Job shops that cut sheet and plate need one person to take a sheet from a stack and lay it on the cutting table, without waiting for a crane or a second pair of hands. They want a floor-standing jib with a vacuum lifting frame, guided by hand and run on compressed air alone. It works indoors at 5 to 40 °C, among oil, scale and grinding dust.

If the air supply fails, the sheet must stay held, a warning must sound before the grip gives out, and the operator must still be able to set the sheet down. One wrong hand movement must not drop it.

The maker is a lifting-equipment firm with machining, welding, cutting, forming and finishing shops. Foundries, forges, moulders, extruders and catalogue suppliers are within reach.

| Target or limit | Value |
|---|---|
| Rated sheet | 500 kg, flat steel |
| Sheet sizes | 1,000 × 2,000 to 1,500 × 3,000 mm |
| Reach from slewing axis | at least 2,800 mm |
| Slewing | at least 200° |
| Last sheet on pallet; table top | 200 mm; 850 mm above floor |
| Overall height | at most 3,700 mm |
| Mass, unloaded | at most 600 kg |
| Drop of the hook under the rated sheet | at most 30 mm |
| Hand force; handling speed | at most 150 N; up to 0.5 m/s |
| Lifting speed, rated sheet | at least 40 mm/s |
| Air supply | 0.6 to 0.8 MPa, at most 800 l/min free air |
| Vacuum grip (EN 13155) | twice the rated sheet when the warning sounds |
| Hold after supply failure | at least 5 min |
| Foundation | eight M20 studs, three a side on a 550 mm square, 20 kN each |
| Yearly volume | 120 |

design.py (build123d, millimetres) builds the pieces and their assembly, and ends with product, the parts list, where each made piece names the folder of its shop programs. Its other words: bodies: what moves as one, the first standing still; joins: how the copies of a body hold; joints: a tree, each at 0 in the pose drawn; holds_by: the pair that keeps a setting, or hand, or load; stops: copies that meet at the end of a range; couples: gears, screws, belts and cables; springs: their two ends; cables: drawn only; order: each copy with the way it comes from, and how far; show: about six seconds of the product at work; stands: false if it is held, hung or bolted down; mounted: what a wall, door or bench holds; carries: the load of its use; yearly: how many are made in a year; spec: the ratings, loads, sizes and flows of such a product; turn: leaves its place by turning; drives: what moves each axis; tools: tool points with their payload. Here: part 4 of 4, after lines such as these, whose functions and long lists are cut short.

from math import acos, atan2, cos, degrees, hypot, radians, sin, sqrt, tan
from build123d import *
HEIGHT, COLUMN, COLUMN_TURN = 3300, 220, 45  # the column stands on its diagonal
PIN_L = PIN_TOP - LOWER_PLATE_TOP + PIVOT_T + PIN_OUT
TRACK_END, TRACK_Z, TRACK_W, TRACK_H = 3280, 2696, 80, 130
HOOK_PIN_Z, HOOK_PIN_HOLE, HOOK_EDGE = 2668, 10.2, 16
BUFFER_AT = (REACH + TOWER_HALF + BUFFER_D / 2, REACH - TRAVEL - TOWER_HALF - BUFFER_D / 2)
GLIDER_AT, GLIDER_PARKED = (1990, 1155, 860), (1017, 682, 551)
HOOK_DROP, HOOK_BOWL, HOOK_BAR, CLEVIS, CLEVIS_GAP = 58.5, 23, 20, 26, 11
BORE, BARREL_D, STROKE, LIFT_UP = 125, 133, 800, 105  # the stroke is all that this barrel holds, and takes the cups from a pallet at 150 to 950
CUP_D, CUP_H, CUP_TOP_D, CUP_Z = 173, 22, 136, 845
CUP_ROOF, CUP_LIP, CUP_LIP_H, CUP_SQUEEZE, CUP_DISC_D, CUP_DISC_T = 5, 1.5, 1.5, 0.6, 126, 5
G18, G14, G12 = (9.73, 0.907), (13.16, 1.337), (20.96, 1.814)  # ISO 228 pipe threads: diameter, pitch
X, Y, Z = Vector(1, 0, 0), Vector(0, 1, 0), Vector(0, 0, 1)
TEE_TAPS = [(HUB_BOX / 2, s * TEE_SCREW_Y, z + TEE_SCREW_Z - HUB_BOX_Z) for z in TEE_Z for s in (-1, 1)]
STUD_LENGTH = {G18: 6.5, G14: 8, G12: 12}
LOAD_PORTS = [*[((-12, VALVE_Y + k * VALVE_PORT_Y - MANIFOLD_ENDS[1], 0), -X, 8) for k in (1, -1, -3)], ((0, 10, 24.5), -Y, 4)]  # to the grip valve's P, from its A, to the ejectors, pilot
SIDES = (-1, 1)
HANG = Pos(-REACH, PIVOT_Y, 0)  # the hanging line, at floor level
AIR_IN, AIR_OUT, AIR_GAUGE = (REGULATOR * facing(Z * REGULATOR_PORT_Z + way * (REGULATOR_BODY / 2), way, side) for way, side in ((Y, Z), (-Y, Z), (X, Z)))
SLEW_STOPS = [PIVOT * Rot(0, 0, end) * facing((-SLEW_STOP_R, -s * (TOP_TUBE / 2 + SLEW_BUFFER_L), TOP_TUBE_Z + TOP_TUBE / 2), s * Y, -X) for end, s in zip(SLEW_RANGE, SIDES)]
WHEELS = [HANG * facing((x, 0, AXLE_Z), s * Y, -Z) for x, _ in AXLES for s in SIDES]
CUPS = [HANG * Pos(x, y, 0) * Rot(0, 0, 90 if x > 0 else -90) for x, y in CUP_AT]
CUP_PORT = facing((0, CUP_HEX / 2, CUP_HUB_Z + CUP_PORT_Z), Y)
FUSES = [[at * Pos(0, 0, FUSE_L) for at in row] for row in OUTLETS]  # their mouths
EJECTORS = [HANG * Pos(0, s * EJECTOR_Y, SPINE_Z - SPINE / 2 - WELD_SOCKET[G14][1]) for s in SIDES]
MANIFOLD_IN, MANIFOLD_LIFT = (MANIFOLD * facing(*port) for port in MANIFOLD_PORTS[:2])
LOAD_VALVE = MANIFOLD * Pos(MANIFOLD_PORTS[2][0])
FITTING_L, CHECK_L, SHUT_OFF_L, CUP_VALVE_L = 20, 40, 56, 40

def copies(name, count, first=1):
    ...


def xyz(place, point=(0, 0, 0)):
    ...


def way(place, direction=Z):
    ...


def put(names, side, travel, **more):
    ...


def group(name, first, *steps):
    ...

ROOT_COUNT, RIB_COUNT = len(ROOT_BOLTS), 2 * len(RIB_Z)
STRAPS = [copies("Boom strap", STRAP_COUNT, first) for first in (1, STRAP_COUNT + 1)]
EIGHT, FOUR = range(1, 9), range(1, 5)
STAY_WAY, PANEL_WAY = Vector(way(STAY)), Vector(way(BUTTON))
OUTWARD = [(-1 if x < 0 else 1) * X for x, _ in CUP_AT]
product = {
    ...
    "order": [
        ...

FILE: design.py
        group("regulator", "Filter regulator-1", put("Pressure gauge-1", way(AIR_GAUGE), 20), put("Shut-off valve-1", way(AIR_IN), 20), put("Supply fitting-1", way(AIR_OUT), 20)),
        put("@regulator", -Z, 70), put("Regulator nut-1", Z, 60),
        group("hinge", "Kingpin-1", put("Root flange-1", -X, 30), put(copies("Kingpin rib", RIB_COUNT)[::2], -Y, 80), put(copies("Kingpin rib", RIB_COUNT)[1::2], Y, 80), put("Stay ear-1", -X, 30)),
        group("kingpin", "@hinge", *[step for k, side in ((1, -Z), (2, Z)) for step in (put([f"Slew bearing cup-{k}", f"Slew bearing cone-{k}"], side, 50), put(f"Slew seal-{k}", side, 30))],
              put("Seal collar-1", -Z, 30), put(copies("Grease nipple", 2), X, 20)),
        put("@kingpin", -Y, 200), put("Pin sleeve-1", Z, 50), put(copies("Slew shim", 3), Z, 10),
        group("pin", "Pivot pin-1", put("Pin head-1", Z, 20), put(copies("Pin head screw", 2), Z, 40)),
        put("@pin", Z, PIN_L + 20), put(copies("Pin head screw", 3, 3), Z, 40),
        group("boom", "Track-1", put(STRAPS[0], -Y, 20), put(STRAPS[1], Y, 20), put("Top tube-1", Z, 100), put("Root flange-2", X, 30), put("Top tube cap-1", -X, 20), put("Lug pad-1", Z, 20), put(copies("Stay lug", 2), Z, 30)),
        put("@boom", -X, 100), put(copies("Root washer", ROOT_COUNT), -X, 20), put(copies("Root bolt", ROOT_COUNT), -X, 70),
        *[{"put": copies(name, ROOT_COUNT, first)[k::2], "path": [[16.5, 0, 0], [0, s * 31, 0], [-400, s * 100, 0]]} for name, first in (("Root washer", ROOT_COUNT + 1), ("Root nut", 1)) for k, s in enumerate(SIDES)],
        *[put(f"Slew buffer-{k + 1}", way(stop), 40) for k, stop in enumerate(SLEW_STOPS)],
        group("stay bar", "Stay tube-1", put("Stay plug-1", -STAY_WAY, 30), put("Stay plug-2", STAY_WAY, 30)),
        group("eye end", "Stay eye-1", put("Stay jam nut-3", -STAY_WAY, 50)),
        group("stay", "@stay bar", put("@eye end", STAY_WAY, 50), put("Stay stud-1", -STAY_WAY, 60), put("Stay jam nut-2", -STAY_WAY, 170), put("Stay jam nut-1", -STAY_WAY, 90), put("Turnbuckle-1", -STAY_WAY, 90)),
        group("fork", "Stay fork-1", put("Left-hand nut-1", STAY_WAY, 100)),
        group("whole stay", "@stay", put("@fork", -STAY_WAY, 80)),
        put("@whole stay", Z, 400), put(copies("Stay pin", 2), -Y, 70), put(copies("Stay washer", 2), Y, 20), put(copies("Stay split pin", 2), Z, 40),
        *[put(f"Hose glider-{k}", -X, TRACK_END - GLIDER_AT[k - 1] + 50) for k in (3, 2, 1)],
        *[group(f"buffer {k}", f"Stop tube-{k}", put(f"Trolley buffer-{k}", Y, 70)) for k in (1, 2)],
        put("@buffer 2", -X, TRACK_END - BUFFER_AT[1] + 50), put("Stop bolt-2", -Y, 120), put("Stop nut-2", Y, 30),
        *[group(f"wheel {k}", f"Wheel-{k}", put([f"Wheel bearing outer-{k}", f"Wheel bearing inner-{k}"], way(WHEELS[k - 1]), 30), put(f"Wheel circlip-{k}", way(WHEELS[k - 1]), 10)) for k in FOUR],
        group("trolley", "Trolley plate-1", put(copies("Guide plug", 2), -Y, 20), put(copies("Guide plug", 2, 3), Y, 20), put(copies("Axle", 2), Y, 60), *[put(name, way(WHEELS[k - 1]), 40) for k in FOUR for name in (f"Wheel spacer-{k}", f"Axle shim-{k}", f"@wheel {k}", f"Axle circlip-{k}")]),
        put("@trolley", -X, 200), put("@buffer 1", -X, 60), put("Track cap-1", -X, 60), put("Stop bolt-1", -Y, 120), put("Stop nut-1", Y, 30),
        group("gland", "Gland-1", put("Rod bush-1", -Z, 125), put("Rod seal-1", Z, 30), put("Rod wiper-1", Z, 20), put("Cushion seal-1", -Z, 20), put("Cap O-ring-1", -Z, 20), put("Cushion screw-1", X, 40), put("Relief valve-1", Z, 20)),
        group("end cap", "End cap-1", put("Cushion seal-2", Z, 20), put("Cap O-ring-2", Z, 20), put("Cushion screw-2", -X, 40), put("Breather-1", -Y, 20)),
        group("piston", "Piston-1", put("Piston seal-1", -Z, 60), put("Wear band-1", -Z, 50), put("Piston seal-2", Z, 50), put("Piston O-ring-1", Z, 10), put("Piston rod-1", Z, 40), put("Piston washer-1", -Z, 20), put("Piston screw-1", -Z, 110)),
        group("cylinder", "@end cap", put("Cylinder flange-1", Z, 30), put("Barrel-1", Z, 30), put(copies("Tie rod", 4), Z, 950), put(copies("Tie washer", 4), -Z, 30), put(copies("Tie nut", 4), -Z, 30),
              put("@piston", Z, 880), put("@gland", Z, 330), put(copies("Tie washer", 4, 5), Z, 30), put(copies("Tie nut", 4, 5), Z, 30)),
        group("desk", "Desk hood-1", put("Desk side-1", -Y, 20), put("Desk side-2", Y, 20), put("Desk back-1", -X, 20), put("Handle-1", -Y, 20), put("Handle-2", Y, 20)),
        group("frame weld", "Centre box-1", put("Spine-1", -Y, 30), put("Spine-2", Y, 30), put(copies("Seat bar", 2), -Z, 30), put(copies("Spine gusset", 2), Z, 90), put("Spine cap-1", -Y, 20), put("Spine cap-2", Y, 20),
              put(copies("Brow bar", 2), Z, 30), put(copies("Ejector socket", 2), -Z, 20), put(copies("Outlet socket", 8)[::2], -X, 20), put(copies("Outlet socket", 8)[1::2], X, 20), put("Arm-1", X, 30), put("@desk", X, 30)),
        *[group(f"slide {k}", f"Cup slide-{k}", put(f"Stem guide-{k}", Y, 20), put(f"Slide nut-{k}", -Y, 20)) for k in EIGHT],
        *[group(f"cup {k}", f"Cup hub-{k}", put(f"Suction cup-{k}", -Z, 20), put(f"Cup disc-{k}", -Z, 30), put(f"Hollow screw-{k}", -Z, 40), put(f"Cup stem-{k}", Z, 30), put(f"Ball nut-{k}", Z, 175),
                put(f"Cup fitting-{k}", -OUTWARD[k - 1], 60), put(f"Stem spring-{k}", Z, 150)) for k in EIGHT],
        *[group(f"holder {k}", f"@slide {k}", put(f"@cup {k}", -Z, 100), put(f"Load spring-{k}", Z, 60), put(f"Stem washer-{k}", Z, 25), put(f"Stem nut-{k}", Z, 25)) for k in EIGHT],
        *[group(f"bar {j}", f"Crossbar-{j}", put(f"Crossbar sleeve-{j}", Z, 20), put(f"Sleeve nut-{j}", Z, 20), put(f"Crossbar cap-{2 * j - 1}", -X, 20), put(f"Crossbar cap-{2 * j}", X, 20)) for j in FOUR],
        *[group(f"crossbar {j}", f"@bar {j}", *[step for k in (2 * j - 1, 2 * j) for step in (put(f"@holder {k}", OUTWARD[k - 1], 90), put(f"Star knob-{k}", -Y, 20), put(f"End screw-{k}", -Z, 20))]) for j in FOUR],
        group("floor", "Desk floor-1", put(copies("Clinch nut", 2), Y, 10), put(copies("Clinch nut", 2, 3), -Y, 10)),
        group("manifold", "Manifold-1", put("Load valve-1", Y, 20), put(["Supply check valve-1", "Lift check valve-1"], -X, 20)),
        group("frame", "@frame weld", put("Hose grommet-1", Z, 15), put("Hose grommet-2", -Z, 15), put(["Drive air tee-1", "Blow-off tee-1", "Alarm tee-1"], X, 20), put(copies("Tee screw", len(TEE_TAPS)), X, 20), put(copies("Ejector", 2), -Z, 20),
              put(copies("Flow fuse", 8)[::2], -X, 20), put(copies("Flow fuse", 8)[1::2], X, 20),
              put(["Spine fitting-1", "Spine fitting-3", "Cup valve-1", "Cup valve-3"], -X, 20), put(["Spine fitting-2", "Spine fitting-4", "Cup valve-2", "Cup valve-4"], X, 20),
              put(copies("Vacuum gauge", 2), PANEL_WAY, 45), {"put": copies("Gauge nut", 2), "path": [list(-PANEL_WAY * 36), [0, 0, -90]]},
              *[{"put": pair, "path": [list(-PANEL_WAY * 22), [0, 0, -130]]} for pair in (["Release valve-1", "Release button-1"], ["Lift valve-1", "Lift valve spindle-1"], ["Grip valve-1", "Grip valve spindle-1"])],
              put([*copies("Valve nut", 2), "Button nut-1"], PANEL_WAY, 25), put(copies("Valve lever", 2), PANEL_WAY, 20), put(copies("Lever screw", 2), PANEL_WAY, 20),
              put("@manifold", -Z, 60), put(copies("Manifold screw", 2), X, 20), put("@floor", -Z, 50), put(copies("Desk screw", 2), -Y, 20), put(copies("Desk screw", 2, 3), Y, 20),
              put("@crossbar 2", -Y, 680), put("@crossbar 1", -Y, 150), put("@crossbar 3", Y, 750), put("@crossbar 4", Y, 220), put(copies("Star knob", 4, 9), Z, 20), put(copies("End screw", 2, 9), -Z, 20)),
        group("swivel eye", "Eye bolt-1", put("Swivel ring-1", -Z, 60), put(["Swivel bearing washer-1", "Swivel bearing race-1"], -Z, 40), put("Eye nut-1", -Z, 30), put("Eye nut pin-1", X, 30)),
        group("lifter", "@frame", put("@cylinder", -Z, 1550), put(copies("Flange screw", 4), -Z, 40), put("Hose-burst valve-1", -Y, 25), put("Alarm valve-1", -Y, 25),
              put("Rod extension-1", Z, 40), put("Swivel body-1", Z, 40), put("@swivel eye", Z, 60), put(copies("Swivel set screw", 3), Y, 20),
              put("Hook-1", X, 60, turn={"at": xyz(HANG, (0, 0, HOOK_PIN_Z - HOOK_DROP)), "axis": [0, 1, 0], "angle": 140}), put("Hook latch-1", X, 30), put("Latch screw-1", X, 20)),
        put("@lifter", -Z, 60), put("Hook pin-1", -Y, 50), put("Hook washer-1", Y, 20), put("Hook split pin-1", X, 25),
    ],
    "show": [
        {"move": {"lift lever": 30, "lift": LIFT_UP - 10}, "seconds": 0.4},
        {"move": {"lift lever": 0, "slew": 125, "travel": 1400, "yaw": -90}, "seconds": 1.6},
        {"move": {"lift lever": -30, "lift": LIFT_UP - STROKE + 10}, "seconds": 1.1},
        {"move": {"lift lever": 0, "grip lever": 30}, "seconds": 0.3},
        {"move": {"lift lever": 30, "lift": LIFT_UP - 10}, "seconds": 1.1},
        {"move": {"lift lever": 0, "slew": 0, "travel": 0, "yaw": 0}, "seconds": 1.6},
        {"move": {"lift lever": -30, "lift": 0}, "seconds": 0.4},
        {"move": {"lift lever": 0, "grip lever": 0, "release": 3}, "seconds": 0.3},
        {"move": {"release": 0}, "seconds": 0.2},
    ],
    "stands": False,
    "mounted": ["Base plate-1", *copies("Anchor stud", 8)],
    "spec": {"grams": 533000, "size": [None, None, HEIGHT],
             "work": [{"drive": "lift", "by": "fluid", "out": "lift", "travel": STROKE, "newtons": 4905, "rated": 6880}],
             "loads": [{"in": "Barrel-1", "bar": 8}],
             "flows": [{"of": "air", "bar": 8, "in": xyz(AIR_IN, (0, 0, SHUT_OFF_L - 2)), "out": xyz(AIR_OUT, (0, 0, FITTING_L - 2)), "bore": 6},
                       *[{"of": "air", "bar": 8, "in": xyz(MANIFOLD_IN, (0, 0, CHECK_L - 2)), "out": outlet, "bore": 5} for outlet in (xyz(MANIFOLD_LIFT, (0, 0, CHECK_L - 2)), xyz(LOAD_VALVE, LOAD_PORTS[0][0]))],
                       {"of": "air", "bar": 0.92, "in": xyz(CUPS[0], (0, 0, CUP_Z + CUP_H - CUP_ROOF - CUP_DISC_T)), "out": xyz(CUPS[0] * CUP_PORT, (0, 0, FITTING_L - 2)), "bore": 5},
                       *[{"of": "air", "bar": 0.92, "in": xyz(FUSES[0][2 * k], (0, 0, FITTING_L - 2)), "out": xyz(ejector, (0, 0, STUD_LENGTH[G14] - 2)), "bore": 5} for k, ejector in enumerate(EJECTORS)]]},
}
